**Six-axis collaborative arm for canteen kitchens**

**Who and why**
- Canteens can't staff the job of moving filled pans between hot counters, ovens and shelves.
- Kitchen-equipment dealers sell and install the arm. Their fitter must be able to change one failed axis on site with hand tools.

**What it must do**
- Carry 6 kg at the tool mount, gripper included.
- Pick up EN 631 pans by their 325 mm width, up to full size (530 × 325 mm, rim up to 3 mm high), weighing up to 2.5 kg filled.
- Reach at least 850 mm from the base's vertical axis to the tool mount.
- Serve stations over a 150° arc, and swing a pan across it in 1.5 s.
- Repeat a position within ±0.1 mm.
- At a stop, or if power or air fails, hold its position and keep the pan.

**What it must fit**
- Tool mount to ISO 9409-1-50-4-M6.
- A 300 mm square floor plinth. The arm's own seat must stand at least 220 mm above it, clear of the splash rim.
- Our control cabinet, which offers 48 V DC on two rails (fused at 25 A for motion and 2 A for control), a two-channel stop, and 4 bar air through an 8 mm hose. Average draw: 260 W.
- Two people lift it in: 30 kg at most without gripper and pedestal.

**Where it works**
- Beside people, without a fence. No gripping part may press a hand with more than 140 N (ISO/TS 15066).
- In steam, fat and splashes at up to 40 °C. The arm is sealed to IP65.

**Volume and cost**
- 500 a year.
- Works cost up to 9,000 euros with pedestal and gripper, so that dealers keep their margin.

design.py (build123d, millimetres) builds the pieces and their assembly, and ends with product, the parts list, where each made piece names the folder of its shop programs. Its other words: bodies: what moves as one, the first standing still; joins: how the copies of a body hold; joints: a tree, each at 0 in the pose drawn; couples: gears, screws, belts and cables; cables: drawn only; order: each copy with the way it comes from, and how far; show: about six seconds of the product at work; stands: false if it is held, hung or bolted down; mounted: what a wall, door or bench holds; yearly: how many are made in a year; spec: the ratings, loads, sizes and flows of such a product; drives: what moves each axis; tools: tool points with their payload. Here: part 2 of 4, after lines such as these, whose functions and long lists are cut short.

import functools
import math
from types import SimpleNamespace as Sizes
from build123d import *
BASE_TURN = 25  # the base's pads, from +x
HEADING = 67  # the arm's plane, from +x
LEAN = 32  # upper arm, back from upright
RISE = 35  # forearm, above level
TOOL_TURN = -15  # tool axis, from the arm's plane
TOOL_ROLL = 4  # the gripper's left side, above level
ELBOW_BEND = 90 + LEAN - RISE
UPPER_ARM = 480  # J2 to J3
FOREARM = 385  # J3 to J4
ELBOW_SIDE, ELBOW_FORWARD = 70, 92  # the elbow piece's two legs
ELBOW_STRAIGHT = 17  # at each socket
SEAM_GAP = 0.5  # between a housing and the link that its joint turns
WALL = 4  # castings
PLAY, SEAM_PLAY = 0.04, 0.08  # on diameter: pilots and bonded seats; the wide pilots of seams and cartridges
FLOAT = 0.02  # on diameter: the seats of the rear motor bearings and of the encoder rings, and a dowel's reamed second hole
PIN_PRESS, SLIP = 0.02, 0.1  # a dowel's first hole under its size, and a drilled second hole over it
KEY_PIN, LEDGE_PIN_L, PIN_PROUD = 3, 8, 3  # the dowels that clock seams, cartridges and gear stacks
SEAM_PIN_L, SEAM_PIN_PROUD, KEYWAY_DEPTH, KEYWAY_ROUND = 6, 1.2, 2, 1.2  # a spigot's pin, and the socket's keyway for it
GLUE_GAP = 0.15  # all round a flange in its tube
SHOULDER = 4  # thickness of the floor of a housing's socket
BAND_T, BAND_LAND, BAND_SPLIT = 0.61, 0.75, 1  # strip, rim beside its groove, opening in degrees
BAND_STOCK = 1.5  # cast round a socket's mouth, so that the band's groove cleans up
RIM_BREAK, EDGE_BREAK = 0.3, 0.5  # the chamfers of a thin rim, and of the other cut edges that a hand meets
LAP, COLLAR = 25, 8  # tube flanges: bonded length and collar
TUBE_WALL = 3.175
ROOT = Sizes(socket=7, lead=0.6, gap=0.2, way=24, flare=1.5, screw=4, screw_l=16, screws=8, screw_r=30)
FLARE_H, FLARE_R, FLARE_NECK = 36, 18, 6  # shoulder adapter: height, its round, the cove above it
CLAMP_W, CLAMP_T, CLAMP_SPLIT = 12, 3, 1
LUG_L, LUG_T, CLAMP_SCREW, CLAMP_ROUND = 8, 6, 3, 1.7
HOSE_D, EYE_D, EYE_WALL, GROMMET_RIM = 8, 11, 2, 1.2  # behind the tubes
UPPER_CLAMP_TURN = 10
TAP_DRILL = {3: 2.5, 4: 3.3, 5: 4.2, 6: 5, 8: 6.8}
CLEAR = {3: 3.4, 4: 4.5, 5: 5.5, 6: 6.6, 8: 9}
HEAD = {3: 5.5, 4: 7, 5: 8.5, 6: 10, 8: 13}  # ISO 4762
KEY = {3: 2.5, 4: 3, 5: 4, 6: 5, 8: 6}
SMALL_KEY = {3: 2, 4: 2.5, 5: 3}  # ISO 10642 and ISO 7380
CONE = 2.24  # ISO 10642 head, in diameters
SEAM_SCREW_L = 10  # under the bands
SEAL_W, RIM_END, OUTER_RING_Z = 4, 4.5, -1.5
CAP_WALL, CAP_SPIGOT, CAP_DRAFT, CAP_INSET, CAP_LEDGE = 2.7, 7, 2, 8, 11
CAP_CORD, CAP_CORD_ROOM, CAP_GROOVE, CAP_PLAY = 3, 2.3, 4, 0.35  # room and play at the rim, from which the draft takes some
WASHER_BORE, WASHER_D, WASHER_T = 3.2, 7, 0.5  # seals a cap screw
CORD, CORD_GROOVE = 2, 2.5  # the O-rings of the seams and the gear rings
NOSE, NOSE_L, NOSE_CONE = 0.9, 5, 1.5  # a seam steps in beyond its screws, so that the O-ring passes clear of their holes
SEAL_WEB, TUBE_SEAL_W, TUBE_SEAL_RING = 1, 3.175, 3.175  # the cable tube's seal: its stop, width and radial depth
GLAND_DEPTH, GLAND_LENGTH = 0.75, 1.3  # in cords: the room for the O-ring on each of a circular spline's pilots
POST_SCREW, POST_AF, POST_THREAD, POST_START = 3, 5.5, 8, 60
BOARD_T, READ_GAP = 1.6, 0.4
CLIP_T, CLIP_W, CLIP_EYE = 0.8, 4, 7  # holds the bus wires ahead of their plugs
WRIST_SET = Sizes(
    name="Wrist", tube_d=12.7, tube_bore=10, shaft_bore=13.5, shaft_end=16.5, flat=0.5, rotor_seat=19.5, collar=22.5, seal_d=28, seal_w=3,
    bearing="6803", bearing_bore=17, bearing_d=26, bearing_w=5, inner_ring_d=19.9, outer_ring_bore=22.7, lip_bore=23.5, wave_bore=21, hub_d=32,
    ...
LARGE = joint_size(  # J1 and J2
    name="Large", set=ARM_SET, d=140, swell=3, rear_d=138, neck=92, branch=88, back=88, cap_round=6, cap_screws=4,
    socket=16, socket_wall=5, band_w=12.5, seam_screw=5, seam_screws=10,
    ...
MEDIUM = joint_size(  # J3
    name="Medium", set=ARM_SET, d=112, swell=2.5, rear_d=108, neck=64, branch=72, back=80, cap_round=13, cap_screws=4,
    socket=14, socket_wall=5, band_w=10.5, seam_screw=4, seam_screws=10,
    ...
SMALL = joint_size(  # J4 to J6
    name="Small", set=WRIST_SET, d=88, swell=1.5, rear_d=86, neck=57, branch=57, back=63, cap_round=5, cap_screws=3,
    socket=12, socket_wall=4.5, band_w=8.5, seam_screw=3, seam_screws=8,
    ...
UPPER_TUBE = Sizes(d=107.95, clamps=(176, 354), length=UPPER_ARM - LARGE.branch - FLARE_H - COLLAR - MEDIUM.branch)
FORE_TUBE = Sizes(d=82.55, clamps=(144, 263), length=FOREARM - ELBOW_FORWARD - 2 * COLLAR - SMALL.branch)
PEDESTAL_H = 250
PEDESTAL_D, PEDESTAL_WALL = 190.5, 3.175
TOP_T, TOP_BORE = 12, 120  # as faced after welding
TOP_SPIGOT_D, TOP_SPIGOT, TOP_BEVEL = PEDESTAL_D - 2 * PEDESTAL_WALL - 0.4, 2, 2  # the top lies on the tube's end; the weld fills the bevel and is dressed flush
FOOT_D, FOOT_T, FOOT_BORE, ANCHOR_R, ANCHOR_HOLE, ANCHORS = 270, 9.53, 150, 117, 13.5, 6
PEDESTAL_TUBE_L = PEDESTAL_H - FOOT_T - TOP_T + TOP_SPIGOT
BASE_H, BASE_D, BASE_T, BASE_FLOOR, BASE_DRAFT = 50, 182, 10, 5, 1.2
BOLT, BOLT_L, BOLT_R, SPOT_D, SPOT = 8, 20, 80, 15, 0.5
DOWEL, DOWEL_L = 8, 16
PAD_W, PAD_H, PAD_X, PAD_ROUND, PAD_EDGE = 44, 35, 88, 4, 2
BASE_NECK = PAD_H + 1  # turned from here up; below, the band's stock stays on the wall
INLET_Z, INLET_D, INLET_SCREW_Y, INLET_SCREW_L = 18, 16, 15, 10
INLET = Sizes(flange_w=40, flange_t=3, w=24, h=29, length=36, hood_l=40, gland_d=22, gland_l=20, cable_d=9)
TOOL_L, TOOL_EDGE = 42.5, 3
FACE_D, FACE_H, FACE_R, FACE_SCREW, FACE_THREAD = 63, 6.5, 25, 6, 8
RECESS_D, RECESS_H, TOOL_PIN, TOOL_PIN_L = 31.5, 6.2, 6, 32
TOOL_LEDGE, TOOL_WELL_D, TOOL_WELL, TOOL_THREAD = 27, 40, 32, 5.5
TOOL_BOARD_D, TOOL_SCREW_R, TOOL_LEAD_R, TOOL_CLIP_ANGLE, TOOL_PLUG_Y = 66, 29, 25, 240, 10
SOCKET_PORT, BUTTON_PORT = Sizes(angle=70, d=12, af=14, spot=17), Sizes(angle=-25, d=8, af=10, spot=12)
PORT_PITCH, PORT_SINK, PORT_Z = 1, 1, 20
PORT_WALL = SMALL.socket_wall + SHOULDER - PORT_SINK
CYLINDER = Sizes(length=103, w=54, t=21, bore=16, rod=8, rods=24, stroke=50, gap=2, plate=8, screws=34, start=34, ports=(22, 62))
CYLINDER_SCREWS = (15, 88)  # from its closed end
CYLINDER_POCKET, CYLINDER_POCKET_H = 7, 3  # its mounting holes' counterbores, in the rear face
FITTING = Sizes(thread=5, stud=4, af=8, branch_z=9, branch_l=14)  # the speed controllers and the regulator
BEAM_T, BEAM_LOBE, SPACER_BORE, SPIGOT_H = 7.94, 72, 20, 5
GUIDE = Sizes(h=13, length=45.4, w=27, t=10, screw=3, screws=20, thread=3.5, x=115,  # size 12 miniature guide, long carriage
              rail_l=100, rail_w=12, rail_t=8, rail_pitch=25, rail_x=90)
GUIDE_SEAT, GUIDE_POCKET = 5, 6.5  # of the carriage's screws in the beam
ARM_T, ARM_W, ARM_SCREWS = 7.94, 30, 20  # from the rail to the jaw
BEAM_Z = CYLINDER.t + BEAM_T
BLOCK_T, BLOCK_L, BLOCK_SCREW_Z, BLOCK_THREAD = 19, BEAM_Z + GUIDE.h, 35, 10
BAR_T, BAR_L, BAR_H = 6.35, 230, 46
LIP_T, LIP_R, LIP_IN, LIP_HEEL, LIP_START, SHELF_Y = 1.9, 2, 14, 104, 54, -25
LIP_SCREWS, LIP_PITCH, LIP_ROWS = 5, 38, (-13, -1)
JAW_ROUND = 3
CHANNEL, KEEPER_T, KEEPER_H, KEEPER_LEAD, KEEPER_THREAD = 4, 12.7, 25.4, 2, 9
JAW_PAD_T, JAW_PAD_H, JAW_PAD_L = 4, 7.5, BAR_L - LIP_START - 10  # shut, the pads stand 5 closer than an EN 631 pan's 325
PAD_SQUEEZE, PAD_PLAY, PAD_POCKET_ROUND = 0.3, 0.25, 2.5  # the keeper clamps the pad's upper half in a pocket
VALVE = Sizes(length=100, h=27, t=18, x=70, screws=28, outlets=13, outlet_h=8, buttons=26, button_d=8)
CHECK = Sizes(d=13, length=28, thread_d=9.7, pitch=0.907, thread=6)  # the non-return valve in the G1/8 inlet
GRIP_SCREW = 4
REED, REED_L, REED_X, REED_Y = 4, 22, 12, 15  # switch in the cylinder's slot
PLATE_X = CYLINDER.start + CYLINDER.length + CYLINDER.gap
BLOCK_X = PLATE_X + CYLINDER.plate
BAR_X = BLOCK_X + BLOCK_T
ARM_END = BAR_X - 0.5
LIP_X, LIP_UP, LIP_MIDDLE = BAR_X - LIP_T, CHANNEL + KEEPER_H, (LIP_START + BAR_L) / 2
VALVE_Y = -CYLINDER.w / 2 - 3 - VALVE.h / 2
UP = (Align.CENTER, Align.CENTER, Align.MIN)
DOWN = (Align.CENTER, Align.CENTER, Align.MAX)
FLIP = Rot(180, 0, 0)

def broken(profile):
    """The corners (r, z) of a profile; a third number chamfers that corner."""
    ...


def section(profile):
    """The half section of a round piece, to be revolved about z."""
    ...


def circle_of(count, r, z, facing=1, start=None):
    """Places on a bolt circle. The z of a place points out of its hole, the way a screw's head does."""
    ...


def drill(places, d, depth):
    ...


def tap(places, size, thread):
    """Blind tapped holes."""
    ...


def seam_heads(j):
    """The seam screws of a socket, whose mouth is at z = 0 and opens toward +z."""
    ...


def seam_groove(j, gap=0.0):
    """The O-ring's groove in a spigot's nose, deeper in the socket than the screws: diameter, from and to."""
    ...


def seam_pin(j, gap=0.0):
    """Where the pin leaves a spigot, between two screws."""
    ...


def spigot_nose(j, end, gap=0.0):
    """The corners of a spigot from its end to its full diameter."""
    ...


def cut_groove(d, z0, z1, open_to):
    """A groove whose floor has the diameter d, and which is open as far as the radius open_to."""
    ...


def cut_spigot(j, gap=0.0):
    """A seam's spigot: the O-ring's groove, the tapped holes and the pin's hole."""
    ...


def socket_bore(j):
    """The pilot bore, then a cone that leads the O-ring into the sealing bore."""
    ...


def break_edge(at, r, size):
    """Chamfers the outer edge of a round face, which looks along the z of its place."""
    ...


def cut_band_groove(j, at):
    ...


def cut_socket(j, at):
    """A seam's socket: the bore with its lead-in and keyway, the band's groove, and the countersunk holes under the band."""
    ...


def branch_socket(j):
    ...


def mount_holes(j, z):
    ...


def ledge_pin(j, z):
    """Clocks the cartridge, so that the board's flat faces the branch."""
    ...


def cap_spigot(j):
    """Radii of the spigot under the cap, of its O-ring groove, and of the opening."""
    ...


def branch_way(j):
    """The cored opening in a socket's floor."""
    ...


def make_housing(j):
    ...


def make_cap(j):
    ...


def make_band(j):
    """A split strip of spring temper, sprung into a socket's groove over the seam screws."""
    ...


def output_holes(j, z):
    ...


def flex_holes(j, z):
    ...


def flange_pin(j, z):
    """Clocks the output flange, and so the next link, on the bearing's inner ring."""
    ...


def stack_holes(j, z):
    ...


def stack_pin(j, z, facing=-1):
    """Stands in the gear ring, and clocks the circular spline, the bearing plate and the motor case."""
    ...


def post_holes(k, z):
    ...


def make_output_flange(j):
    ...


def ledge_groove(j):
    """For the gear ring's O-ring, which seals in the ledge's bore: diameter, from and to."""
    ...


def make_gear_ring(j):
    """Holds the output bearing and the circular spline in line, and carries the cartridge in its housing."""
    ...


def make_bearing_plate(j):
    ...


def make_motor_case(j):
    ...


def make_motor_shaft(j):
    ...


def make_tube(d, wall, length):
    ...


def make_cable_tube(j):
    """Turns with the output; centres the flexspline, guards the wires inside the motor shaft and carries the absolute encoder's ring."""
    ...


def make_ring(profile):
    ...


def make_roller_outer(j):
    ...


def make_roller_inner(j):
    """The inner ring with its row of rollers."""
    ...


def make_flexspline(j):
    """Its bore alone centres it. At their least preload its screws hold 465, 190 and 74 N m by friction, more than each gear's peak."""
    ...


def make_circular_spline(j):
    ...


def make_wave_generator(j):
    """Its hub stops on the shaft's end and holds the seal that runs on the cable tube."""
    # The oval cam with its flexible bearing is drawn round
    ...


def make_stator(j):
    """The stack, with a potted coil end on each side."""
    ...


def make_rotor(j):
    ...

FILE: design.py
def signal_plugs(k):
    """The control rail and the data pair, beside the bus plugs."""
    x, y = k.signal_at
    return [Pos(x, side * y, BOARD_T) * Rot(0, 0, 90 * side) for side in (-1, 1)]


def clip_loop(k):
    """From a wire clip's screw to the middle of its loop: aside, and up from the board."""
    return k.post_r * math.sin(math.radians(POST_START)) - k.bus_at[1], k.bus_d / 2 + CLIP_T


def wire_clips(k):
    """Under the two board screws that stand ahead of the bus plugs."""
    return [Rot(0, 0, side * POST_START) * Pos(k.post_r, 0, BOARD_T) * Rot(0, 0, -side * (POST_START + 90)) for side in (-1, 1)]


def board_screw_seats(k):
    return [clip * Pos(0, 0, CLIP_T) for clip in wire_clips(k)] + [post_holes(k, BOARD_T)[1]]


def make_wire_clip(k):
    # A coated steel tail under a screw, bent round the wires once they are plugged in; drawn as a closed loop
    aside, up = clip_loop(k)
    with BuildPart() as clip:
        with BuildSketch():
            Circle(CLIP_EYE / 2)
            Rectangle(aside, CLIP_W, align=(Align.MIN, Align.CENTER))
            Circle(CLEAR[POST_SCREW] / 2, mode=Mode.SUBTRACT)
        extrude(amount=CLIP_T)
        with BuildSketch(Plane.XZ):
            with Locations((aside, up + 0.05)):
                Circle(up)
                Circle(k.bus_d / 2, mode=Mode.SUBTRACT)
        extrude(amount=CLIP_W / 2, both=True)
    return clip.part


def under_plug(r, angle):
    return Rot(0, 0, angle) * Pos(r, 0, 0) * FLIP


def make_post(k):
    with BuildPart() as post:
        with BuildSketch():
            RegularPolygon(POST_AF / 2, 6, major_radius=False, rotation=30)
        extrude(amount=k.post_h)
        Cylinder(POST_SCREW / 2, POST_THREAD, align=DOWN)
        drill([Pos(0, 0, k.post_h)], POST_SCREW, POST_THREAD)
    return post.part


def make_lip_seal(shaft_d, seat_d, w):
    """Its back is at z = 0, and its open side faces the grease."""
    shaft, seat, wall = shaft_d / 2, seat_d / 2, 0.3 * w
    return make_ring([(seat, 0), (seat, w, 0.4), (seat - wall, w), (seat - wall, wall), (shaft + 1.4, wall), (shaft + 1, 0.8 * w), (shaft - 0.2, 0.7 * w), (shaft + 0.4, 0)])


def output_seal(j):
    return 2 * j.rim_r, 2 * j.seal_r, SEAL_W


def shaft_seal(k):
    return k.bearing_bore, k.seal_d, k.seal_w


def tube_seal(k):
    return k.tube_d, k.tube_d + 2 * TUBE_SEAL_RING, TUBE_SEAL_W


def make_o_ring(bore, cord=CORD):
    with BuildPart() as ring:
        Torus((bore + cord) / 2, cord / 2)
    return ring.part


# ================================================================ links
def tube_bore(tube):
    return tube.d / 2 - TUBE_WALL


def make_link_tube(tube):
    return make_tube(tube.d, TUBE_WALL, tube.length)


def spigot_profile(j):
    """What a link's end puts into a socket; its collar bears on z = 0."""
    end = 0.3 - j.socket
    return [(j.cup_r, end, 0.5), *spigot_nose(j, end), (j.spigot_r - SEAM_PLAY / 2, 0), (j.r, 0, 0.3)]


def tube_flange_profile(j, tube):
    lap = tube_bore(tube) - GLUE_GAP
    return spigot_profile(j) + [(j.r, 2), (tube.d / 2, COLLAR), (lap, COLLAR), (lap, COLLAR + LAP, 0.8), (lap - 3, COLLAR + LAP, 0.3),
                                (lap - 3, COLLAR), (j.cup_r, 0)]


def make_tube_flange(j, tube):
    with BuildPart() as flange:
        revolve(section(tube_flange_profile(j, tube)), Axis.Z)
        cut_spigot(j)
    return flange.part


def root_holes(z):
    return circle_of(ROOT.screws, ROOT.screw_r, z)


def root_pin(z):
    return Pos(ROOT.screw_r, 0, z)


ROOT_GROOVE = seam_groove(SMALL, ROOT.socket - SMALL.socket)


def root_flange_profile():
    lap, pilot = tube_bore(FORE_TUBE) - GLUE_GAP, SMALL.nose_r - SEAM_PLAY / 2
    return [(ROOT.way, -ROOT.socket, 0.5), (pilot, -ROOT.socket, 0.5), (pilot, ROOT.gap), (SMALL.r, ROOT.gap, 0.3), (SMALL.r, 2), (FORE_TUBE.d / 2, COLLAR),
            (lap, COLLAR), (lap, COLLAR + LAP, 0.8), (lap - 3, COLLAR + LAP, 0.3), (lap - 3, 0), (ROOT.way, 0, 0.5)]


def make_root_flange():
    """Screwed to the elbow piece before the tube is bonded on; a long key still reaches the screws through the tube."""
    with BuildPart() as flange:
        revolve(section(root_flange_profile()), Axis.Z)
        cut_groove(*ROOT_GROOVE, SMALL.r)
        drill(root_holes(0), CLEAR[ROOT.screw], ROOT.socket)
        drill([root_pin(0)], KEY_PIN - PIN_PRESS, ROOT.socket)
    return flange.part


def root_bore():
    """The elbow piece's socket for that flange, with a cone that leads the O-ring in."""
    return [(0, 0), (SMALL.nose_r + ROOT.lead, 0), (SMALL.nose_r, -NOSE_CONE), (SMALL.nose_r, -ROOT.socket), (0, -ROOT.socket)]


def flare_arcs():
    """The shoulder adapter's round and the cove above it: three points, and the centre of each arc."""
    top = UPPER_TUBE.d / 2
    turn = math.acos(1 - (LARGE.r - top) / (FLARE_R + FLARE_NECK))
    start = FLARE_H - (FLARE_R + FLARE_NECK) * math.sin(turn)
    meet = (LARGE.r - FLARE_R * (1 - math.cos(turn)), start + FLARE_R * math.sin(turn))
    return (LARGE.r, start), meet, (top, FLARE_H), (LARGE.r - FLARE_R, start), (top + FLARE_NECK, FLARE_H)


def adapter_profile():
    """The shoulder adapter."""
    lap, (start, meet, top, *_) = tube_bore(UPPER_TUBE) - GLUE_GAP, flare_arcs()
    return spigot_profile(LARGE) + [start, meet, top, (lap, FLARE_H), (lap, FLARE_H + LAP, 0.8), (lap - 3, FLARE_H + LAP, 0.3),
                                    (lap - 3, FLARE_H - 4), (LARGE.cup_r, FLARE_H - 10)]


def make_shoulder_adapter():
    start, meet, top, *_ = flare_arcs()
    corners = broken(adapter_profile())
    with BuildPart() as adapter:
        with BuildSketch(Plane.XZ):
            with BuildLine():
                Polyline(*corners[corners.index(top):], *corners[:corners.index(start) + 1])
                RadiusArc(start, meet, -FLARE_R)
                RadiusArc(meet, top, FLARE_NECK)
            make_face()
        revolve(axis=Axis.Z)
        cut_spigot(LARGE)
    return adapter.part


ELBOW_END = Pos(ELBOW_FORWARD, 0, -ELBOW_SIDE) * Rot(0, 90, 0)
ELBOW_WALLS = (MEDIUM.r - branch_way(MEDIUM) - 4, 5, WALL, WALL, WALL, 5, SMALL.r - branch_way(SMALL) - 4)


def elbow_body(walls):
    """The bend: circles that span from a small inner arc to a wide outer one, each less its wall."""
    x, z = ELBOW_FORWARD - ELBOW_STRAIGHT, -ELBOW_STRAIGHT
    with BuildPart() as body:
        for n, wall in enumerate(walls):
            turn = math.pi / 2 * n / (len(walls) - 1)
            inner = Vector(x - (x - MEDIUM.r) * math.cos(turn), 0, z - (ELBOW_SIDE - SMALL.r + z) * math.sin(turn))
            outer = Vector(x - (x + MEDIUM.r) * math.cos(turn), 0, z - (ELBOW_SIDE + SMALL.r + z) * math.sin(turn))
            across = (inner - outer).normalized()
            with BuildSketch(Plane((inner + outer) / 2, across, across.cross(Vector(0, 1, 0)))):
                Circle((inner - outer).length / 2 - wall)
        loft()
    return body.part


def elbow_skin():
    with BuildPart() as skin:
        add(elbow_body([0] * len(ELBOW_WALLS)))
        Cylinder(MEDIUM.r, ELBOW_STRAIGHT, align=DOWN)
        with Locations(ELBOW_END):
            Cylinder(SMALL.r, ELBOW_STRAIGHT, align=DOWN)
    return skin.part


def root_way():
    """The cored opening in the floor of the forearm's socket, which flares into the bend."""
    return ELBOW_END * section([(0, 0), (ROOT.way, 0), (ROOT.way, ROOT.flare - ELBOW_STRAIGHT), (SMALL.r - ELBOW_WALLS[-1], -ELBOW_STRAIGHT), (0, -ELBOW_STRAIGHT)])


def make_elbow_piece():
    with BuildPart() as elbow:
        add(elbow_skin())
        add(elbow_body(ELBOW_WALLS), mode=Mode.SUBTRACT)
        drill([Location()], 2 * (MEDIUM.r - ELBOW_WALLS[0]), ELBOW_STRAIGHT)
        revolve(root_way(), Axis(ELBOW_END), mode=Mode.SUBTRACT)
        cut_socket(MEDIUM, Location())
        revolve(ELBOW_END * section(root_bore()), Axis(ELBOW_END), mode=Mode.SUBTRACT)
        cut_band_groove(SMALL, ELBOW_END)
        break_edge(Location(), MEDIUM.r, RIM_BREAK)
        break_edge(ELBOW_END, SMALL.r, RIM_BREAK)
        drill([ELBOW_END * hole for hole in root_holes(-ROOT.socket)], ROOT.screw, ELBOW_STRAIGHT - ROOT.socket)
        drill([ELBOW_END * root_pin(-ROOT.socket)], KEY_PIN + FLOAT, PIN_PROUD + 0.3)
    return elbow.part


def clamp_holes(tube):
    """The two lugs of a clamp half, which lies on the +y side of its tube."""
    return [Pos(side * (tube.d / 2 + CLAMP_T + LUG_L - CLAMP_SCREW - 0.5), CLAMP_SPLIT / 2 + LUG_T, CLAMP_W / 2) * Rot(-90, 0, 0) for side in (-1, 1)]


def clamp_eye(tube):
    return Pos(0, tube.d / 2 + CLAMP_T + EYE_D / 2, 0)


def clamp_outline(tube, eye):
    outer = tube.d / 2 + CLAMP_T
    with BuildSketch() as sketch:
        Circle(outer)
        Rectangle(2 * (outer + LUG_L), CLAMP_SPLIT + 2 * LUG_T)
        if eye:
            with Locations(clamp_eye(tube)):
                Circle(EYE_D / 2 + EYE_WALL)
        fillet(sketch.vertices().filter_by(lambda corner: corner.Y > 1 and abs(math.hypot(corner.X, corner.Y) - outer) < 0.01), CLAMP_ROUND)
        Circle(tube.d / 2, mode=Mode.SUBTRACT)
        with Locations((0, CLAMP_SPLIT / 2)):
            Rectangle(2 * tube.d, 2 * tube.d, align=(Align.CENTER, Align.MAX), mode=Mode.SUBTRACT)
    return sketch.sketch


def make_clamp(tube, eye):
    """Half of a hose clamp: the plain one takes the screw heads, the tapped one has the hose's eye."""
    with BuildPart() as clamp:
        extrude(clamp_outline(tube, eye), CLAMP_W)
        drill(clamp_holes(tube), CLAMP_SCREW if eye else CLEAR[CLAMP_SCREW], LUG_T)
        if eye:
            drill([Pos(0, 0, CLAMP_W) * clamp_eye(tube)], EYE_D, CLAMP_W)
    return clamp.part


def make_grommet():
    bore, outer = HOSE_D / 2 + 0.1, EYE_D / 2
    return make_ring([(bore, -GROMMET_RIM, 0.3), (outer + GROMMET_RIM, -GROMMET_RIM, 0.3), (outer + GROMMET_RIM, 0), (outer, 0), (outer, CLAMP_W),
                      (outer + GROMMET_RIM / 2, CLAMP_W), (outer - 0.4, CLAMP_W + GROMMET_RIM), (bore, CLAMP_W + GROMMET_RIM, 0.3)])


# ================================================================ pedestal and base
def bolt_holes(z):
    return circle_of(4, BOLT_R, z)


def dowel_holes(z):
    return circle_of(2, BOLT_R, z, 1, 90)


def make_pedestal_tube():
    return make_tube(PEDESTAL_D, PEDESTAL_WALL, PEDESTAL_TUBE_L)


def pedestal_top_profile():
    return [(TOP_BORE / 2, 0), (TOP_SPIGOT_D / 2, 0, 0.5), (TOP_SPIGOT_D / 2, TOP_SPIGOT), (PEDESTAL_D / 2, TOP_SPIGOT, TOP_BEVEL),
            (PEDESTAL_D / 2, TOP_T, EDGE_BREAK), (TOP_BORE / 2, TOP_T)]


def make_pedestal_top():
    """The weld runs round its side, well under the robot's seat; the seat is faced on the weldment and kept free of powder."""
    with BuildPart() as top:
        revolve(section(pedestal_top_profile()), Axis.Z)
        drill(bolt_holes(TOP_T), BOLT, TOP_T)
        drill(dowel_holes(TOP_T), DOWEL - PIN_PRESS, TOP_T)
    return top.part


def anchor_holes():
    return circle_of(ANCHORS, ANCHOR_R, FOOT_T)


def make_pedestal_foot():
    with BuildPart() as foot:
        add(make_tube(FOOT_D, (FOOT_D - FOOT_BORE) / 2, FOOT_T))
        drill(anchor_holes(), ANCHOR_HOLE, FOOT_T)
        chamfer(foot.edges().group_by(Axis.Z)[-1].filter_by(lambda edge: abs(edge.radius - FOOT_BORE / 2) > 1), EDGE_BREAK)
    return foot.part


INLET_FACE = Plane((-PAD_X, 0, INLET_Z), (0, -1, 0), (-1, 0, 0)).location  # z outward, y up


def inlet_holes(z=0.0):
    return [INLET_FACE * Pos(side * INLET_SCREW_Y, 0, z) for side in (-1, 1)]


def base_casting(stock=0.0):
    """Flange, wall and the two pads, drafted from the underside; stock stands on the faces that are machined."""
    slope, groove = math.tan(math.radians(BASE_DRAFT)), BASE_H - BAND_LAND - LARGE.band_w
    room, wall = branch_way(LARGE) + 1, LARGE.r + BAND_STOCK
    with BuildPart() as casting:
        with BuildSketch(Plane.XZ) as outline:
            Polygon((0, -stock), (BASE_D / 2 + stock * slope, -stock), (BASE_D / 2 - BASE_T * slope, BASE_T), (wall + (groove - BASE_T) * slope, BASE_T),
                    (wall - (BASE_H + stock - groove) * slope, BASE_H + stock), (0, BASE_H + stock), align=None)
            fillet(outline.vertices().filter_by(lambda corner: abs(corner.Y - BASE_T) < 0.01), 2)
        revolve(axis=Axis.Z)
        with BuildSketch(Plane.XY.offset(-stock)):
            with Locations((-1, 0)):
                RectangleRounded(2 * PAD_X + 2 + 2 * stock * slope, PAD_W + 2 + 2 * stock * slope, PAD_ROUND)
        extrude(amount=PAD_H + stock, taper=BASE_DRAFT)
        rims = [edge for face in casting.faces().filter_by(Plane.XY) if abs(face.center().Z - PAD_H) < 0.01 for edge in face.edges()]
        fillet([edge for edge in rims if edge.geom_type != GeomType.CIRCLE or edge.radius < LARGE.r / 2], PAD_EDGE)
        with BuildSketch(Plane.XZ) as hollow:
            Polygon((0, BASE_FLOOR), (room, BASE_FLOOR), (room + 3 * BASE_H * slope, 2 * BASE_H), (0, 2 * BASE_H), align=None)
            fillet(hollow.vertices().group_by(Axis.Y)[0].sort_by(Axis.X)[-1], 4)
        revolve(axis=Axis.Z, mode=Mode.SUBTRACT)
    return casting.part


def make_base():
    with BuildPart() as base:
        add(base_casting())
        add(Pos(0, 0, BASE_NECK) * make_tube(BASE_D, BASE_D / 2 - LARGE.r, BASE_H), mode=Mode.SUBTRACT)
        cut_socket(LARGE, Pos(0, 0, BASE_H))
        break_edge(Pos(0, 0, BASE_H), LARGE.r, RIM_BREAK)
        break_edge(Pos(0, 0, BASE_NECK), LARGE.r + BAND_STOCK, EDGE_BREAK)
        with Locations(INLET_FACE):
            Box(BASE_D, BASE_D, BASE_T, align=UP, mode=Mode.SUBTRACT)
        drill(bolt_holes(BASE_T), CLEAR[BOLT], BASE_T)
        drill(bolt_holes(BASE_H), SPOT_D, BASE_H - BASE_T + SPOT)
        drill(dowel_holes(BASE_T), DOWEL + SLIP, BASE_T)
        drill([INLET_FACE], INLET_D, PAD_X / 2)
        tap(inlet_holes(), 3, INLET_SCREW_L - 1)
    return base.part


def make_inlet_socket():
    with BuildPart() as socket:
        with BuildSketch():
            RectangleRounded(INLET.flange_w, INLET.h, 3)
        extrude(amount=INLET.flange_t)
        with BuildSketch():
            RectangleRounded(INLET.w, INLET.h, 3)
        extrude(amount=INLET.length)
        drill([Pos(side * INLET_SCREW_Y, 0, INLET.flange_t) for side in (-1, 1)], CLEAR[3], INLET.flange_t)
        drill([Pos(0, 0, INLET.length)], INLET_D + 2, 10)
    return socket.part


def make_inlet_plug():
    """The metal hood on the controller's cable, with its gland; z = 0 on the socket's mouth."""
    with BuildPart() as plug:
        with BuildSketch():
            RectangleRounded(INLET.w + 4, INLET.h + 1, 4)
        with BuildSketch(Plane.XY.offset(INLET.hood_l)):
            RectangleRounded(INLET.w + 2, INLET.h - 2, 6)
        loft()
        Cylinder(INLET_D / 2 + 1, 9, align=DOWN)
        with BuildSketch(Plane.XY.offset(INLET.hood_l)):
            RegularPolygon(INLET.gland_d / 2, 6, major_radius=False)
        extrude(amount=INLET.gland_l / 2)
        with Locations((0, 0, INLET.hood_l)):
            Cylinder(INLET.gland_d / 2 - 1, INLET.gland_l, align=UP)
        fillet(plug.edges().group_by(Axis.Z)[-1], 4)
    return plug.part


# ================================================================ tool flange; its socket is at z = 0, its face at -TOOL_L
TOOL_FACE = Plane((0, 0, -TOOL_L), (0, 1, 0), (0, 0, -1)).location


def face_holes(z):
    return circle_of(4, FACE_R, z)


def pin_hole(z):
    return Pos(0, FACE_R, z)


def tool_board_holes(z):
    return circle_of(3, TOOL_SCREW_R, z, 1, 0)


TOOL_BOARD_TOP = Pos(0, 0, BOARD_T - TOOL_LEDGE)
TOOL_CLIP = Rot(0, 0, TOOL_CLIP_ANGLE) * Pos(TOOL_SCREW_R, 0, 0) * Rot(0, 0, 180)
TOOL_BUS = TOOL_CLIP * Pos(clip_loop(WRIST_SET)[0], -TOOL_PLUG_Y, 0) * Rot(0, 0, 90)  # its mouth faces the clip


def lead_plug(port):
    """On the tool board, where a finger reaches it through the flange's mouth."""
    return Rot(0, 0, port.angle) * Pos(TOOL_LEAD_R, 0, 0)


def tool_screw_seats():
    return tool_board_holes(0)[:2] + [TOOL_CLIP * Pos(0, 0, CLIP_T)]


def tool_port(port):
    """The flat that the socket or the button seals on."""
    return Rot(0, 0, port.angle) * Pos(SMALL.r - PORT_SINK, 0, -PORT_Z) * Rot(0, 90, 0)


def tool_flange_profile():
    j, face, room = SMALL, -TOOL_L, SMALL.spigot_r - SHOULDER
    return [(0, face + RECESS_H), (RECESS_D / 2, face + RECESS_H), (RECESS_D / 2, face, 1), (FACE_D / 2, face, 1), (FACE_D / 2, face + FACE_H),
            (j.r, face + FACE_H, TOOL_EDGE), (j.r, 0, RIM_BREAK), *socket_bore(j)[1:-1], (room, -j.socket), (room, -TOOL_LEDGE),
            (TOOL_WELL_D / 2, -TOOL_LEDGE), (TOOL_WELL_D / 2, -TOOL_WELL), (0, -TOOL_WELL)]


def make_tool_flange():
    with BuildPart() as flange:
        revolve(section(tool_flange_profile()), Axis.Z)
        cut_socket(SMALL, Location())
        tap([TOOL_FACE * hole for hole in face_holes(0)], FACE_SCREW, FACE_THREAD)
        drill([TOOL_FACE * pin_hole(0)], TOOL_PIN, RECESS_H)
        tap(tool_board_holes(-TOOL_LEDGE), POST_SCREW, TOOL_THREAD)
        for port in (SOCKET_PORT, BUTTON_PORT):
            drill([tool_port(port) * Pos(0, 0, PORT_SINK)], port.spot, PORT_SINK)
            drill([tool_port(port)], port.d, PORT_WALL + 1)
    return flange.part


def make_tool_board():
    with BuildPart() as board:
        Cylinder(TOOL_BOARD_D / 2, BOARD_T, align=UP)
        drill(tool_board_holes(BOARD_T), POST_SCREW + 0.2, BOARD_T)
    return board.part


def make_port_fitting(port, head_d, head_h):
    """The tool's M8 socket with its plug, or the free-drive button."""
    with BuildPart() as fitting:
        Cylinder(port.d / 2, PORT_WALL, align=DOWN)
        with BuildSketch():
            RegularPolygon(port.af / 2, 6, major_radius=False)
        extrude(amount=2.5)
        Cylinder(head_d / 2, head_h, align=UP)
        chamfer(fitting.edges().group_by(Axis.Z)[-1], 1)
    return fitting.part


# ================================================================ gripper
SIDES = (1, -1)  # left, right
LEFT = Rot(0, 90, 0)  # a screw head that faces +x


def spacer_profile():
    spigot, top = (RECESS_D - PLAY) / 2, CYLINDER.t
    return [(SPACER_BORE / 2, -SPIGOT_H, 0.5), (spigot, -SPIGOT_H, 0.5), (spigot, 0), (FACE_D / 2, 0, 0.5), (FACE_D / 2, top, 0.5), (spigot, top),
            (spigot, top + SPIGOT_H, 0.5), (SPACER_BORE / 2, top + SPIGOT_H, 0.5)]


def make_gripper_spacer():
    with BuildPart() as spacer:
        revolve(section(spacer_profile()), Axis.Z)
        drill(face_holes(CYLINDER.t), CLEAR[FACE_SCREW], CYLINDER.t)
        drill([pin_hole(CYLINDER.t)], TOOL_PIN - PIN_PRESS, CYLINDER.t)
    return spacer.part


def side_frame(side):
    """A cylinder's axis: x outward. The right side is the left one turned over about the tool's direction."""
    return Rot(0, 0, 90 - 90 * side)


def cylinder_holes(z):
    return [Pos(CYLINDER.start + x, y * (CYLINDER.w / 2 - 5), z) for x in CYLINDER_SCREWS for y in (-1, 1)]


def valve_holes(z):
    return [Pos(VALVE.x + side * VALVE.screws / 2, VALVE_Y, z) for side in SIDES]


def carriage_holes(z):
    return [Pos(GUIDE.x + x * GUIDE.screws / 2, y * GUIDE.screws / 2, z) * FLIP for x in SIDES for y in SIDES]


def guide_holes(z):
    return [side_frame(side) * hole for side in SIDES for hole in carriage_holes(z)]


def beam_holes():
    return [side_frame(side) * hole for side in SIDES[::-1] for hole in cylinder_holes(BEAM_T)] + valve_holes(BEAM_T)


def beam_outline():
    with BuildSketch() as sketch:
        Rectangle(2 * (CYLINDER.start + CYLINDER.length), CYLINDER.w)
        Circle(BEAM_LOBE / 2)
        with Locations((VALVE.x, VALVE_Y + 5)):
            Rectangle(VALVE.screws + 20, VALVE.h)
        fillet(sketch.vertices(), 4)
    return sketch.sketch


def make_gripper_beam():
    with BuildPart() as beam:
        extrude(beam_outline(), BEAM_T)
        drill([Pos(0, 0, BEAM_T)], RECESS_D, BEAM_T)
        drill([pin_hole(BEAM_T)], TOOL_PIN + FLOAT, BEAM_T)
        drill(face_holes(BEAM_T), CLEAR[FACE_SCREW], BEAM_T)
        drill(beam_holes(), CLEAR[GRIP_SCREW], BEAM_T)
        drill(guide_holes(0), CLEAR[GUIDE.screw], BEAM_T)
        drill(guide_holes(0), GUIDE_POCKET, BEAM_T - GUIDE_SEAT)
    return beam.part


def cylinder_ports():
    return [Pos(CYLINDER.start + x, 0, 0) * FLIP for x in CYLINDER.ports]


def rod_places(x):
    return [Pos(x, side * CYLINDER.rods / 2, CYLINDER.t / 2) * LEFT for side in SIDES]


def jaw_holes(x, z):
    return [Pos(x, side * CYLINDER.screws / 2, z) * LEFT for side in SIDES]


def make_cylinder():
    c = CYLINDER
    with BuildPart() as body:
        with Locations((c.start, 0, 0)):
            Box(c.length, c.w, c.t, align=(Align.MIN, Align.CENTER, Align.MIN))
        chamfer(body.edges().filter_by(Axis.X), 1)
        drill(rod_places(c.start + c.length), c.rod + 0.06, c.length - 8)
        drill(cylinder_holes(c.t), GRIP_SCREW, 10)
        drill(cylinder_holes(c.t), TAP_DRILL[GRIP_SCREW], c.t)
        drill([hole * FLIP for hole in cylinder_holes(0)], CYLINDER_POCKET, CYLINDER_POCKET_H)
        drill(cylinder_ports(), FITTING.thread, FITTING.stud + 1)
        with Locations((c.start, REED_Y, 0), (c.start, -REED_Y, 0)):
            Box(c.length, REED, REED, align=(Align.MIN, Align.CENTER, Align.MIN), mode=Mode.SUBTRACT)
    return body.part


def make_cylinder_rods():
    c = CYLINDER
    with BuildPart() as rods:
        with Locations((PLATE_X, 0, 0.5)):
            Box(c.plate, c.w - 1, c.t - 1, align=(Align.MIN, Align.CENTER, Align.MIN))
        with Locations(*rod_places(PLATE_X)):
            Cylinder(c.rod / 2, c.gap + c.length - 8, align=DOWN)
        drill(jaw_holes(BLOCK_X, c.t / 2), GRIP_SCREW, c.plate)
    return rods.part


FITTING_BRANCH = Pos(-FITTING.branch_l, 0, FITTING.branch_z) * Rot(0, -90, 0)

def fitting_body(d, height, branch_d):
    """An M5 stud, its hexagon, and a swivelling body whose branch points along -x."""
    with BuildPart() as body:
        Cylinder(FITTING.thread / 2, FITTING.stud, align=DOWN)
        with BuildSketch():
            RegularPolygon(FITTING.af / 2, 6, major_radius=False)
        extrude(amount=FITTING.stud)
        with Locations((0, 0, FITTING.stud)):
            Cylinder(d / 2, height - FITTING.stud, align=UP)
        with Locations(FITTING_BRANCH):
            Cylinder(branch_d / 2, FITTING.branch_l, align=DOWN)
    return body.part


def make_speed_controller():
    """A push-in elbow that lets air in freely and out past a needle, with its lock nut and knob. About 0.25 mm2 gives 150 mm/s, and 0.01 J at the stop."""
    with BuildPart() as controller:
        add(fitting_body(9, 14, 7.2))
        with BuildSketch(Plane.XY.offset(14)):
            RegularPolygon(3.5, 6, major_radius=False)
        extrude(amount=2)
        revolve(section([(0, 16), (1.5, 16), (1.5, 19), (3, 19), (3, 23, 0.5), (0, 23)]), Axis.Z)
    return controller.part


def make_air_regulator():
    """It sits in the right cylinder's shutting port, and carries that port's speed controller in its branch."""
    with BuildPart() as regulator:
        add(fitting_body(10, 24, 9))
        Cylinder(3, 29, align=UP)
        drill([FITTING_BRANCH], FITTING.thread, FITTING.stud + 1)
    return regulator.part


VALVE_INLET = Pos(0, 0, -VALVE.t) * FLIP
VALVE_OPENING = Pos(VALVE.outlets, 0, -VALVE.t) * FLIP


def make_check_valve():
    with BuildPart() as valve:
        Cylinder(CHECK.thread_d / 2, CHECK.thread, align=DOWN)
        with BuildSketch():
            RegularPolygon(CHECK.d / 2, 6, major_radius=False, rotation=30)
        extrude(amount=CHECK.thread)
        Cylinder(CHECK.d / 2 - 0.2, CHECK.length, align=UP)
        chamfer(valve.edges().group_by(Axis.Z)[-1], 1)
    return valve.part


def make_opening_regulator():
    """It sits in the valve's opening outlet and feeds both jaws' tubes; its barrel with the adjusting screw lies along the valve."""
    with BuildPart() as regulator:
        Cylinder(FITTING.thread / 2, FITTING.stud, align=DOWN)
        Cylinder(5.5, VALVE.outlet_h, align=UP)
        with Locations(Pos(0, 0, VALVE.outlet_h / 2) * LEFT):
            Cylinder(3.5, 16, align=UP)
            Cylinder(2, 19, align=UP)
    return regulator.part


def make_valve():
    """Two solenoids, the spring-centred spool between them, and underneath a hand button for each way; z = 0 on the beam."""
    with BuildPart() as valve:
        Box(VALVE.screws + 14, VALVE.h, VALVE.t, align=DOWN)
        with Locations((0, 0, -1)):
            Box(VALVE.length, VALVE.h - 8, VALVE.t - 3, align=DOWN)
        with Locations(*[(side * (VALVE.length / 2 - 10), -1, -0.5) for side in SIDES]):
            Box(16, VALVE.h - 2, VALVE.t - 1, align=DOWN)
        with Locations((-VALVE.outlets, 0, -VALVE.t)):
            Cylinder(5.5, VALVE.outlet_h, align=DOWN)
        with Locations(*[Pos(side * VALVE.buttons, 0, -VALVE.t / 2) * Rot(90, 0, 0) for side in SIDES]):
            Cylinder(VALVE.button_d / 2, VALVE.h / 2 + 1, align=UP)
        drill([VALVE_INLET], CHECK.thread_d, CHECK.thread + 1)
        drill([VALVE_OPENING], FITTING.thread, FITTING.stud + 1)
        drill([Pos(side * VALVE.screws / 2, 0, 0) for side in SIDES], GRIP_SCREW, 10)
    return valve.part


def rail_holes(z):
    return [Pos(GUIDE.rail_x + (n - 1.5) * GUIDE.rail_pitch, 0, z) for n in range(4)]


def arm_holes(z):
    return [Pos(BLOCK_X + BLOCK_T / 2, side * ARM_SCREWS / 2, z) for side in SIDES]


def rail_section(play):
    """The rail with its two ball grooves; its foot lies against the jaw arm."""
    with BuildSketch(Plane.YZ.offset(GUIDE.rail_x)) as sketch:
        with Locations((0, BLOCK_L - GUIDE.rail_t / 2)):
            Rectangle(GUIDE.rail_w + 2 * play, GUIDE.rail_t + 2 * play)
        with Locations(*[(side * GUIDE.rail_w / 2, BLOCK_L - GUIDE.rail_t + 2.5) for side in SIDES]):
            Circle(1.2 - play, mode=Mode.SUBTRACT)
    return sketch.sketch


def make_guide_rail():
    with BuildPart() as rail:
        extrude(rail_section(0), GUIDE.rail_l / 2, both=True)
        drill(rail_holes(BLOCK_L), GRIP_SCREW, GUIDE.rail_t)
    return rail.part


def make_guide_carriage():
    """Stands on the beam, close to the jaw, and takes the jaw's moments off the cylinder's rods."""
    with BuildPart() as carriage:
        with Locations((GUIDE.x, 0, BEAM_Z)):
            Box(GUIDE.length, GUIDE.w, GUIDE.t, align=UP)
        extrude(rail_section(0.03), GUIDE.rail_l / 2, mode=Mode.SUBTRACT)
        drill(carriage_holes(BEAM_Z), GUIDE.screw, GUIDE.thread)
    return carriage.part


def jaw_arm_outline():
    start, end = GUIDE.rail_x - GUIDE.rail_l / 2, ARM_END
    with BuildSketch() as sketch:
        with Locations(((start + end) / 2, 0)):
            RectangleRounded(end - start, ARM_W, JAW_ROUND)
    return sketch.sketch


def make_jaw_arm():
    with BuildPart() as arm:
        extrude(jaw_arm_outline(), ARM_T)
        drill(rail_holes(ARM_T) + arm_holes(ARM_T), CLEAR[GRIP_SCREW], ARM_T)
    return arm.part


def make_jaw_block():
    with BuildPart() as block:
        with Locations((BLOCK_X, 0, 0)):
            Box(BLOCK_T, CYLINDER.w, BLOCK_L, align=(Align.MIN, Align.CENTER, Align.MIN))
        fillet(block.edges().filter_by(Axis.X), JAW_ROUND)
        drill(jaw_holes(BAR_X, CYLINDER.t / 2), CLEAR[GRIP_SCREW], BLOCK_T)
        drill(jaw_holes(BAR_X, BLOCK_SCREW_Z), GRIP_SCREW, BLOCK_T)
        tap(arm_holes(BLOCK_L), GRIP_SCREW, BLOCK_THREAD)
    return block.part


def lip_holes(x, side=1):
    """Two rows of screws go through the bar and the lip into the keeper."""
    return [Pos(x, side * y, LIP_MIDDLE + way * (n - (LIP_SCREWS - 1) / 2) * LIP_PITCH) * LEFT for y, way in zip(LIP_ROWS, (1, -1)) for n in range(LIP_SCREWS)]


def make_jaw_bar():
    """One bar, turned over, serves either side."""
    x = BAR_X + BAR_T
    with BuildPart() as bar:
        with Locations((BAR_X, 0, 0)):
            Box(BAR_T, BAR_H, BAR_L, align=(Align.MIN, Align.CENTER, Align.MIN))
        fillet(bar.edges().filter_by(Axis.X), JAW_ROUND)
        drill(jaw_holes(x, CYLINDER.t / 2) + jaw_holes(x, BLOCK_SCREW_Z) + lip_holes(x), CLEAR[GRIP_SCREW], BAR_T)
    return bar.part


def pad_pocket():
    """Its outline on the keeper's outer face; it is open toward the shelf."""
    with BuildSketch(Plane.YZ.offset(LIP_X)) as sketch:
        with Locations((SHELF_Y + JAW_PAD_H / 2 + PAD_PLAY, LIP_MIDDLE)):
            RectangleRounded(JAW_PAD_H + 2 * PAD_PLAY, JAW_PAD_L + 2 * PAD_PLAY, PAD_POCKET_ROUND)
    return sketch.sketch


def make_jaw_keeper():
    """Lies over the pan's rim, so that the pan can't tip off the shelf; turned end for end, it serves either side."""
    with BuildPart() as keeper:
        with Locations((LIP_X, SHELF_Y + CHANNEL, LIP_MIDDLE)):
            Box(KEEPER_T, KEEPER_H, BAR_L - LIP_START, align=(Align.MAX, Align.MIN, Align.CENTER))
        chamfer(keeper.edges().filter_by(Axis.Z).group_by(Axis.X)[0].sort_by(Axis.Y)[0], KEEPER_LEAD)
        extrude(pad_pocket(), PAD_SQUEEZE - JAW_PAD_T, mode=Mode.SUBTRACT)
        tap(lip_holes(LIP_X), GRIP_SCREW, KEEPER_THREAD)
    return keeper.part


def lip_outline(edge):
    """The shelf under the pan's rim: x along the jaw, y outward from the start of the bend, as far as edge."""
    shelf, heel = LIP_R - LIP_IN, LIP_R - LIP_HEEL
    with BuildSketch() as sketch:
        Polygon((LIP_START, edge), (LIP_START, heel), (LIP_START + 15, heel), (LIP_START + 45, shelf), (BAR_L, shelf), (BAR_L, edge), align=None)
        fillet(sketch.vertices().filter_by(lambda corner: corner.Y < 0), JAW_ROUND)
    return sketch.sketch


def make_jaw_lip(side):
    x, y = LIP_X, SHELF_Y
    with BuildPart() as lip:
        with BuildSketch(Plane.XY.offset(LIP_START)) as angle:
            Polygon((x, y + LIP_UP), (x, y), (x - LIP_HEEL, y), (x - LIP_HEEL, y - LIP_T), (x + LIP_T, y - LIP_T), (x + LIP_T, y + LIP_UP), align=None)
            fillet(angle.vertices().sort_by_distance((x, y))[0], LIP_R)
            fillet(angle.vertices().sort_by_distance((x + LIP_T, y - LIP_T))[0], LIP_R + LIP_T)
        extrude(amount=BAR_L - LIP_START, dir=(0, 0, 1))
        extrude(Plane.ZX.location * Pos(0, x - LIP_R, -BAR_H) * lip_outline(LIP_R + LIP_T + 1), 2 * BAR_H, mode=Mode.INTERSECT)
        drill(lip_holes(BAR_X), CLEAR[GRIP_SCREW], LIP_T)
        if side < 0:
            mirror(about=Plane.XZ, mode=Mode.REPLACE)
    return lip.part


def make_jaw_pad():
    with BuildPart() as pad:
        with BuildSketch():
            RectangleRounded(JAW_PAD_L, JAW_PAD_H, JAW_ROUND)
        extrude(amount=JAW_PAD_T)
    return pad.part


# ================================================================ standard parts
def make_screw(head, d, length):
    """ISO 4762 ("cap"), ISO 10642 ("countersunk") or ISO 7380 ("button")."""
    tip = [(0, -length), (d / 2, -length, d / 10)]
    top, key, profile = {
        "cap": (d, KEY[d], [(d / 2, 0), (HEAD[d] / 2, 0), (HEAD[d] / 2, d, d / 10), (0, d)]),
        "countersunk": (0, SMALL_KEY.get(d), [(d / 2, (1 - CONE) * d / 2), (CONE * d / 2, 0), (0, 0)]),
        "button": (0.55 * d, SMALL_KEY.get(d), [(d / 2, 0), (0.95 * d, 0), (0.95 * d, 0.1 * d), (0.75 * d, 0.35 * d), (0.4 * d, 0.55 * d), (0, 0.55 * d)]),
    }[head]
    with BuildPart() as screw:
        revolve(section(tip + profile), Axis.Z)
        with BuildSketch(Plane.XY.offset(top)):
            RegularPolygon(key / 2, 6, major_radius=False)
        extrude(amount=-0.44 * d, mode=Mode.SUBTRACT)
    return screw.part


def make_washer():
    return make_tube(WASHER_D, (WASHER_D - WASHER_BORE) / 2, WASHER_T)


def make_dowel(d, length):
    return make_ring([(0, 0), (d / 2, 0, d / 10), (d / 2, length, d / 10), (0, length)])


# ================================================================ the chain, from the floor to the tool
JOINT_SIZES = {j.name: j for j in (LARGE, MEDIUM, SMALL)}
GAP = Pos(0, 0, SEAM_GAP)


def carried(j, socket, angle):
    """A joint whose output sits in a socket and whose housing turns: J1 and J2."""
    output = socket * GAP
    return Sizes(size=j, socket=socket, output=output, housing=output * Rot(0, 0, angle), way=-1)


def carrying(j, branch, angle):
    """A joint that is held by its branch and turns its output: J3 to J6."""
    housing = branch * branch_socket(j).inverse()
    output = housing * Rot(0, 0, angle)
    return Sizes(size=j, socket=output * GAP.inverse(), output=output, housing=housing, way=1)


BASE = Pos(0, 0, PEDESTAL_H) * Rot(0, 0, BASE_TURN)
J1 = carried(LARGE, BASE * Pos(0, 0, BASE_H), HEADING + 90 - BASE_TURN)
J2 = carried(LARGE, J1.housing * branch_socket(LARGE), 180 - LEAN)
UPPER_START = J2.housing * branch_socket(LARGE)
UPPER_END = UPPER_START * Pos(0, 0, UPPER_ARM - LARGE.branch - MEDIUM.branch) * FLIP
J3 = carrying(MEDIUM, UPPER_END, ELBOW_BEND - 180)
FORE_START = J3.socket * ELBOW_END
FORE_END = FORE_START * Pos(0, 0, FOREARM - ELBOW_FORWARD - SMALL.branch) * Rot(0, 180, 0)
J4 = carrying(SMALL, FORE_END, 90 - RISE)
J5 = carrying(SMALL, J4.socket, 90 + TOOL_TURN)
J6 = carrying(SMALL, J5.socket, -TOOL_ROLL)
TOOL = J6.socket * TOOL_FACE
AXES = (J1, J2, J3, J4, J5, J6)
JAWS = [TOOL * side_frame(side) for side in SIDES]
SEAMS = {  # every socket with radial screws, by its size
    "Large": [J1.socket, J2.socket, UPPER_START],
    "Medium": [UPPER_END, J3.socket],
    "Small": [FORE_END, J4.socket, J5.socket, J6.socket],
}
UPPER_CLAMPS = [UPPER_START * Pos(0, 0, z - LARGE.branch - CLAMP_W / 2) * Rot(0, 0, UPPER_CLAMP_TURN) for z in UPPER_TUBE.clamps]
FORE_CLAMPS = [FORE_START * Pos(0, 0, z - ELBOW_FORWARD - CLAMP_W / 2) * Rot(0, 0, 90) for z in FORE_TUBE.clamps]
OPPOSITE = Rot(0, 0, 180)


def copies(piece, frames, places=(Location(),)):
    return [frame * place * piece for frame in frames for place in places]


def on(part, size, piece, places=lambda j: [Location()]):
    """Copies in each joint of a size or set, on its "housing" or its "output"."""
    return [getattr(axis, part) * place * piece for axis in AXES if size is axis.size or size is axis.size.set for place in places(axis.size)]


def at(station):
    return lambda j: [Pos(0, 0, getattr(j, station))]


def bearing_places(j):
    return [Pos(0, 0, j.z_front_bearing), Pos(0, 0, j.z_floor)]


def on_board(places):
    return lambda j: [Pos(0, 0, j.z_board) * place for place in places(j.set)]


def bands(j):
    """Each band's opening is turned to the back. The last small one is the trim at the forearm's root."""
    turns = [Pos(0, 0, -BAND_LAND - j.band_w) * Rot(0, 0, angle) for angle in range(0, 360, 90)]
    return [max((seam * turn for turn in turns), key=lambda place: Plane(place).x_dir.Y) for seam in SEAMS[j.name] + [FORE_START] * (j is SMALL)]


def seam_dowel(j):
    return seam_pin(j) * Pos(0, 0, SEAM_PIN_PROUD - SEAM_PIN_L) * make_dowel(KEY_PIN, SEAM_PIN_L)


def in_groove(d, z0, z1):
    return Pos(0, 0, (z0 + z1) / 2) * make_o_ring(d)


def pilot_rings(j):
    half = GLAND_LENGTH * j.pilot_cord / 2
    return [Pos(0, 0, j.z_spline - half), Pos(0, 0, j.z_plate + half)]


# The regulator's branch points outward, and every speed controller's down
REGULATOR = JAWS[1] * cylinder_ports()[1] * OPPOSITE
CONTROLLERS = [jaw * port * Rot(0, 0, -90 * side) for jaw, side in zip(JAWS, SIDES) for port in cylinder_ports()][:-1] + [REGULATOR * FITTING_BRANCH * Rot(0, 0, -90)]
REEDS = [jaw * Pos(CYLINDER.start + REED_X, -side * REED_Y, 0) for jaw, side in zip(JAWS, SIDES)]
BARS = [JAWS[0], JAWS[1] * Pos(2 * BAR_X + BAR_T, 0, 0) * OPPOSITE]
KEEPERS = [JAWS[0], JAWS[1] * Pos(0, 0, 2 * LIP_MIDDLE) * FLIP]
VALVE_PLACE = TOOL * Pos(VALVE.x, VALVE_Y, CYLINDER.t)


if __name__ == "__main__":
    lip_screw, jaw_pad = make_screw("button", GRIP_SCREW, 16), make_jaw_pad()
    assembly = Compound(children=[
        BASE * Pos(0, 0, -PEDESTAL_H) * make_pedestal_foot(),  # Pedestal foot-1
        BASE * Pos(0, 0, FOOT_T - PEDESTAL_H) * make_pedestal_tube(),  # Pedestal tube-1
        BASE * Pos(0, 0, -TOP_T) * make_pedestal_top(),  # Pedestal top-1
        BASE * make_base(),  # Base-1
        *copies(make_dowel(DOWEL, DOWEL_L), [BASE], dowel_holes(-DOWEL_L / 2)),  # Base dowel
        *copies(make_screw("cap", BOLT, BOLT_L), [BASE], bolt_holes(BASE_T - SPOT)),  # Base bolt
        BASE * INLET_FACE * make_inlet_socket(),  # Inlet socket-1
        *copies(make_screw("cap", 3, INLET_SCREW_L), [BASE], inlet_holes(INLET.flange_t)),  # Inlet screw
        BASE * INLET_FACE * Pos(0, 0, INLET.length) * make_inlet_plug(),  # Inlet plug-1
        *on("housing", LARGE, make_housing(LARGE)),  # Large housing
        *on("housing", LARGE, make_cap(LARGE), at("z_cap")),  # Large cap
        *on("housing", LARGE, make_o_ring(2 * cap_spigot(LARGE)[1], CAP_CORD), lambda j: [Pos(0, 0, j.z_cap + CAP_SPIGOT / 2)]),  # Large cap O-ring
        *on("housing", LARGE, make_lip_seal(*output_seal(LARGE))),  # Large lip seal
        *on("output", LARGE, make_output_flange(LARGE)),  # Large output flange
        *on("output", LARGE, make_cable_tube(LARGE)),  # Large cable tube
        *on("output", LARGE, make_roller_inner(LARGE)),  # Large output bearing inner ring
        *on("housing", LARGE, make_roller_outer(LARGE)),  # Large output bearing outer ring
        *on("output", LARGE, make_flexspline(LARGE)),  # Large flexspline
        *on("housing", LARGE, make_circular_spline(LARGE)),  # Large circular spline
        *on("housing", LARGE, make_wave_generator(LARGE)),  # Large wave generator
        *on("housing", LARGE, make_gear_ring(LARGE)),  # Large gear ring
        *on("housing", LARGE, in_groove(*ledge_groove(LARGE))),  # Large ledge O-ring
        *on("housing", LARGE, make_o_ring(LARGE.pilot_d, LARGE.pilot_cord), pilot_rings),  # Large spline O-ring
        *on("housing", LARGE, make_bearing_plate(LARGE)),  # Large bearing plate
        *on("housing", LARGE, make_motor_case(LARGE)),  # Large motor case
        *on("housing", LARGE, make_stator(LARGE)),  # Large stator
        *on("housing", LARGE, make_rotor(LARGE)),  # Large rotor
        *on("housing", LARGE, make_motor_shaft(LARGE)),  # Large motor shaft
        *on("output", LARGE, make_screw("cap", LARGE.output_screw, LARGE.output_screw_l), lambda j: output_holes(j, j.z_hub)),  # Large output screw
        *on("output", LARGE, make_screw("cap", LARGE.flex_screw, LARGE.flex_screw_l), lambda j: flex_holes(j, j.z_flex + j.boss_t)),  # Large flexspline screw
        *on("output", LARGE, make_dowel(LARGE.pin, LARGE.pin_l), lambda j: [flange_pin(j, j.z_roller - PIN_PROUD)]),  # Large flange pin
        *on("housing", LARGE, make_dowel(KEY_PIN, LARGE.stack_pin_l), lambda j: [stack_pin(j, j.z_stack_pin, 1)]),  # Large stack pin
        *on("housing", LARGE, make_dowel(KEY_PIN, LEDGE_PIN_L), lambda j: [ledge_pin(j, j.z_ledge + PIN_PROUD)]),  # Large ledge pin
        *on("housing", LARGE, make_screw("cap", LARGE.stack_screw, LARGE.stack_screw_l), lambda j: stack_holes(j, OUTER_RING_Z)),  # Large stack screw
        *on("housing", LARGE, make_screw("cap", LARGE.mount_screw, LARGE.mount_screw_l), lambda j: mount_holes(j, j.z_mount)),  # Large mount screw
        *copies(make_screw("countersunk", LARGE.seam_screw, SEAM_SCREW_L), SEAMS["Large"], seam_heads(LARGE)),  # Large seam screw
        *copies(in_groove(*seam_groove(LARGE)), SEAMS["Large"]),  # Large seam O-ring
        *copies(seam_dowel(LARGE), SEAMS["Large"]),  # Large seam pin
        *copies(make_band(LARGE), bands(LARGE)),  # Large band
        *on("housing", MEDIUM, make_housing(MEDIUM)),  # Medium housing
        *on("housing", MEDIUM, make_cap(MEDIUM), at("z_cap")),  # Medium cap
        *on("housing", MEDIUM, make_o_ring(2 * cap_spigot(MEDIUM)[1], CAP_CORD), lambda j: [Pos(0, 0, j.z_cap + CAP_SPIGOT / 2)]),  # Medium cap O-ring
        *on("housing", MEDIUM, make_lip_seal(*output_seal(MEDIUM))),  # Medium lip seal
        *on("output", MEDIUM, make_output_flange(MEDIUM)),  # Medium output flange
        *on("output", MEDIUM, make_cable_tube(MEDIUM)),  # Medium cable tube
        *on("output", MEDIUM, make_roller_inner(MEDIUM)),  # Medium output bearing inner ring
        *on("housing", MEDIUM, make_roller_outer(MEDIUM)),  # Medium output bearing outer ring
        *on("output", MEDIUM, make_flexspline(MEDIUM)),  # Medium flexspline
        *on("housing", MEDIUM, make_circular_spline(MEDIUM)),  # Medium circular spline
        *on("housing", MEDIUM, make_wave_generator(MEDIUM)),  # Medium wave generator
        *on("housing", MEDIUM, make_gear_ring(MEDIUM)),  # Medium gear ring
        *on("housing", MEDIUM, in_groove(*ledge_groove(MEDIUM))),  # Medium ledge O-ring
        *on("housing", MEDIUM, make_o_ring(MEDIUM.pilot_d, MEDIUM.pilot_cord), pilot_rings),  # Medium spline O-ring
        *on("housing", MEDIUM, make_bearing_plate(MEDIUM)),  # Medium bearing plate
        *on("housing", MEDIUM, make_motor_case(MEDIUM)),  # Medium motor case
        *on("housing", MEDIUM, make_stator(MEDIUM)),  # Medium stator
        *on("housing", MEDIUM, make_rotor(MEDIUM)),  # Medium rotor
        *on("housing", MEDIUM, make_motor_shaft(MEDIUM)),  # Medium motor shaft
        *on("output", MEDIUM, make_screw("cap", MEDIUM.output_screw, MEDIUM.output_screw_l), lambda j: output_holes(j, j.z_hub)),  # Medium output screw
        *on("output", MEDIUM, make_screw("cap", MEDIUM.flex_screw, MEDIUM.flex_screw_l), lambda j: flex_holes(j, j.z_flex + j.boss_t)),  # Medium flexspline screw
        *on("output", MEDIUM, make_dowel(MEDIUM.pin, MEDIUM.pin_l), lambda j: [flange_pin(j, j.z_roller - PIN_PROUD)]),  # Medium flange pin
        *on("housing", MEDIUM, make_dowel(KEY_PIN, MEDIUM.stack_pin_l), lambda j: [stack_pin(j, j.z_stack_pin, 1)]),  # Medium stack pin
        *on("housing", MEDIUM, make_dowel(KEY_PIN, LEDGE_PIN_L), lambda j: [ledge_pin(j, j.z_ledge + PIN_PROUD)]),  # Medium ledge pin
        *on("housing", MEDIUM, make_screw("cap", MEDIUM.stack_screw, MEDIUM.stack_screw_l), lambda j: stack_holes(j, OUTER_RING_Z)),  # Medium stack screw
        *on("housing", MEDIUM, make_screw("cap", MEDIUM.mount_screw, MEDIUM.mount_screw_l), lambda j: mount_holes(j, j.z_mount)),  # Medium mount screw
        *copies(make_screw("countersunk", MEDIUM.seam_screw, SEAM_SCREW_L), SEAMS["Medium"], seam_heads(MEDIUM)),  # Medium seam screw
        *copies(in_groove(*seam_groove(MEDIUM)), SEAMS["Medium"]),  # Medium seam O-ring
        *copies(seam_dowel(MEDIUM), SEAMS["Medium"]),  # Medium seam pin
        *copies(make_band(MEDIUM), bands(MEDIUM)),  # Medium band
        *on("housing", SMALL, make_housing(SMALL)),  # Small housing
        *on("housing", SMALL, make_cap(SMALL), at("z_cap")),  # Small cap
        *on("housing", SMALL, make_o_ring(2 * cap_spigot(SMALL)[1], CAP_CORD), lambda j: [Pos(0, 0, j.z_cap + CAP_SPIGOT / 2)]),  # Small cap O-ring
        *on("housing", SMALL, make_lip_seal(*output_seal(SMALL))),  # Small lip seal
        *on("output", SMALL, make_output_flange(SMALL)),  # Small output flange
        *on("output", SMALL, make_cable_tube(SMALL)),  # Small cable tube
        *on("output", SMALL, make_roller_inner(SMALL)),  # Small output bearing inner ring
        *on("housing", SMALL, make_roller_outer(SMALL)),  # Small output bearing outer ring
        *on("output", SMALL, make_flexspline(SMALL)),  # Small flexspline
        *on("housing", SMALL, make_circular_spline(SMALL)),  # Small circular spline
        *on("housing", SMALL, make_wave_generator(SMALL)),  # Small wave generator
        *on("housing", SMALL, make_gear_ring(SMALL)),  # Small gear ring
        *on("housing", SMALL, in_groove(*ledge_groove(SMALL))),  # Small ledge O-ring
        *on("housing", SMALL, make_o_ring(SMALL.pilot_d, SMALL.pilot_cord), pilot_rings),  # Small spline O-ring
        *on("housing", SMALL, make_bearing_plate(SMALL)),  # Small bearing plate
        *on("housing", SMALL, make_motor_case(SMALL)),  # Small motor case
        *on("housing", SMALL, make_stator(SMALL)),  # Small stator
        *on("housing", SMALL, make_rotor(SMALL)),  # Small rotor
        *on("housing", SMALL, make_motor_shaft(SMALL)),  # Small motor shaft
        *on("output", SMALL, make_screw("cap", SMALL.output_screw, SMALL.output_screw_l), lambda j: output_holes(j, j.z_hub)),  # Small output screw
        *on("output", SMALL, make_screw("cap", SMALL.flex_screw, SMALL.flex_screw_l), lambda j: flex_holes(j, j.z_flex + j.boss_t)),  # Small flexspline screw
        *on("output", SMALL, make_dowel(SMALL.pin, SMALL.pin_l), lambda j: [flange_pin(j, j.z_roller - PIN_PROUD)]),  # Small flange pin
        *on("housing", SMALL, make_dowel(KEY_PIN, SMALL.stack_pin_l), lambda j: [stack_pin(j, j.z_stack_pin, 1)]),  # Small stack pin
        *on("housing", SMALL, make_dowel(KEY_PIN, LEDGE_PIN_L), lambda j: [ledge_pin(j, j.z_ledge + PIN_PROUD)]),  # Small ledge pin
        *on("housing", SMALL, make_screw("cap", SMALL.stack_screw, SMALL.stack_screw_l), lambda j: stack_holes(j, OUTER_RING_Z)),  # Small stack screw
        *on("housing", SMALL, make_screw("cap", SMALL.mount_screw, SMALL.mount_screw_l), lambda j: mount_holes(j, j.z_mount)),  # Small mount screw
        *copies(make_screw("countersunk", SMALL.seam_screw, SEAM_SCREW_L), SEAMS["Small"], seam_heads(SMALL)),  # Small seam screw
        *copies(in_groove(*seam_groove(SMALL)), SEAMS["Small"]),  # Small seam O-ring
        *copies(seam_dowel(SMALL), SEAMS["Small"]),  # Small seam pin
        *copies(make_band(SMALL), bands(SMALL)),  # Small band
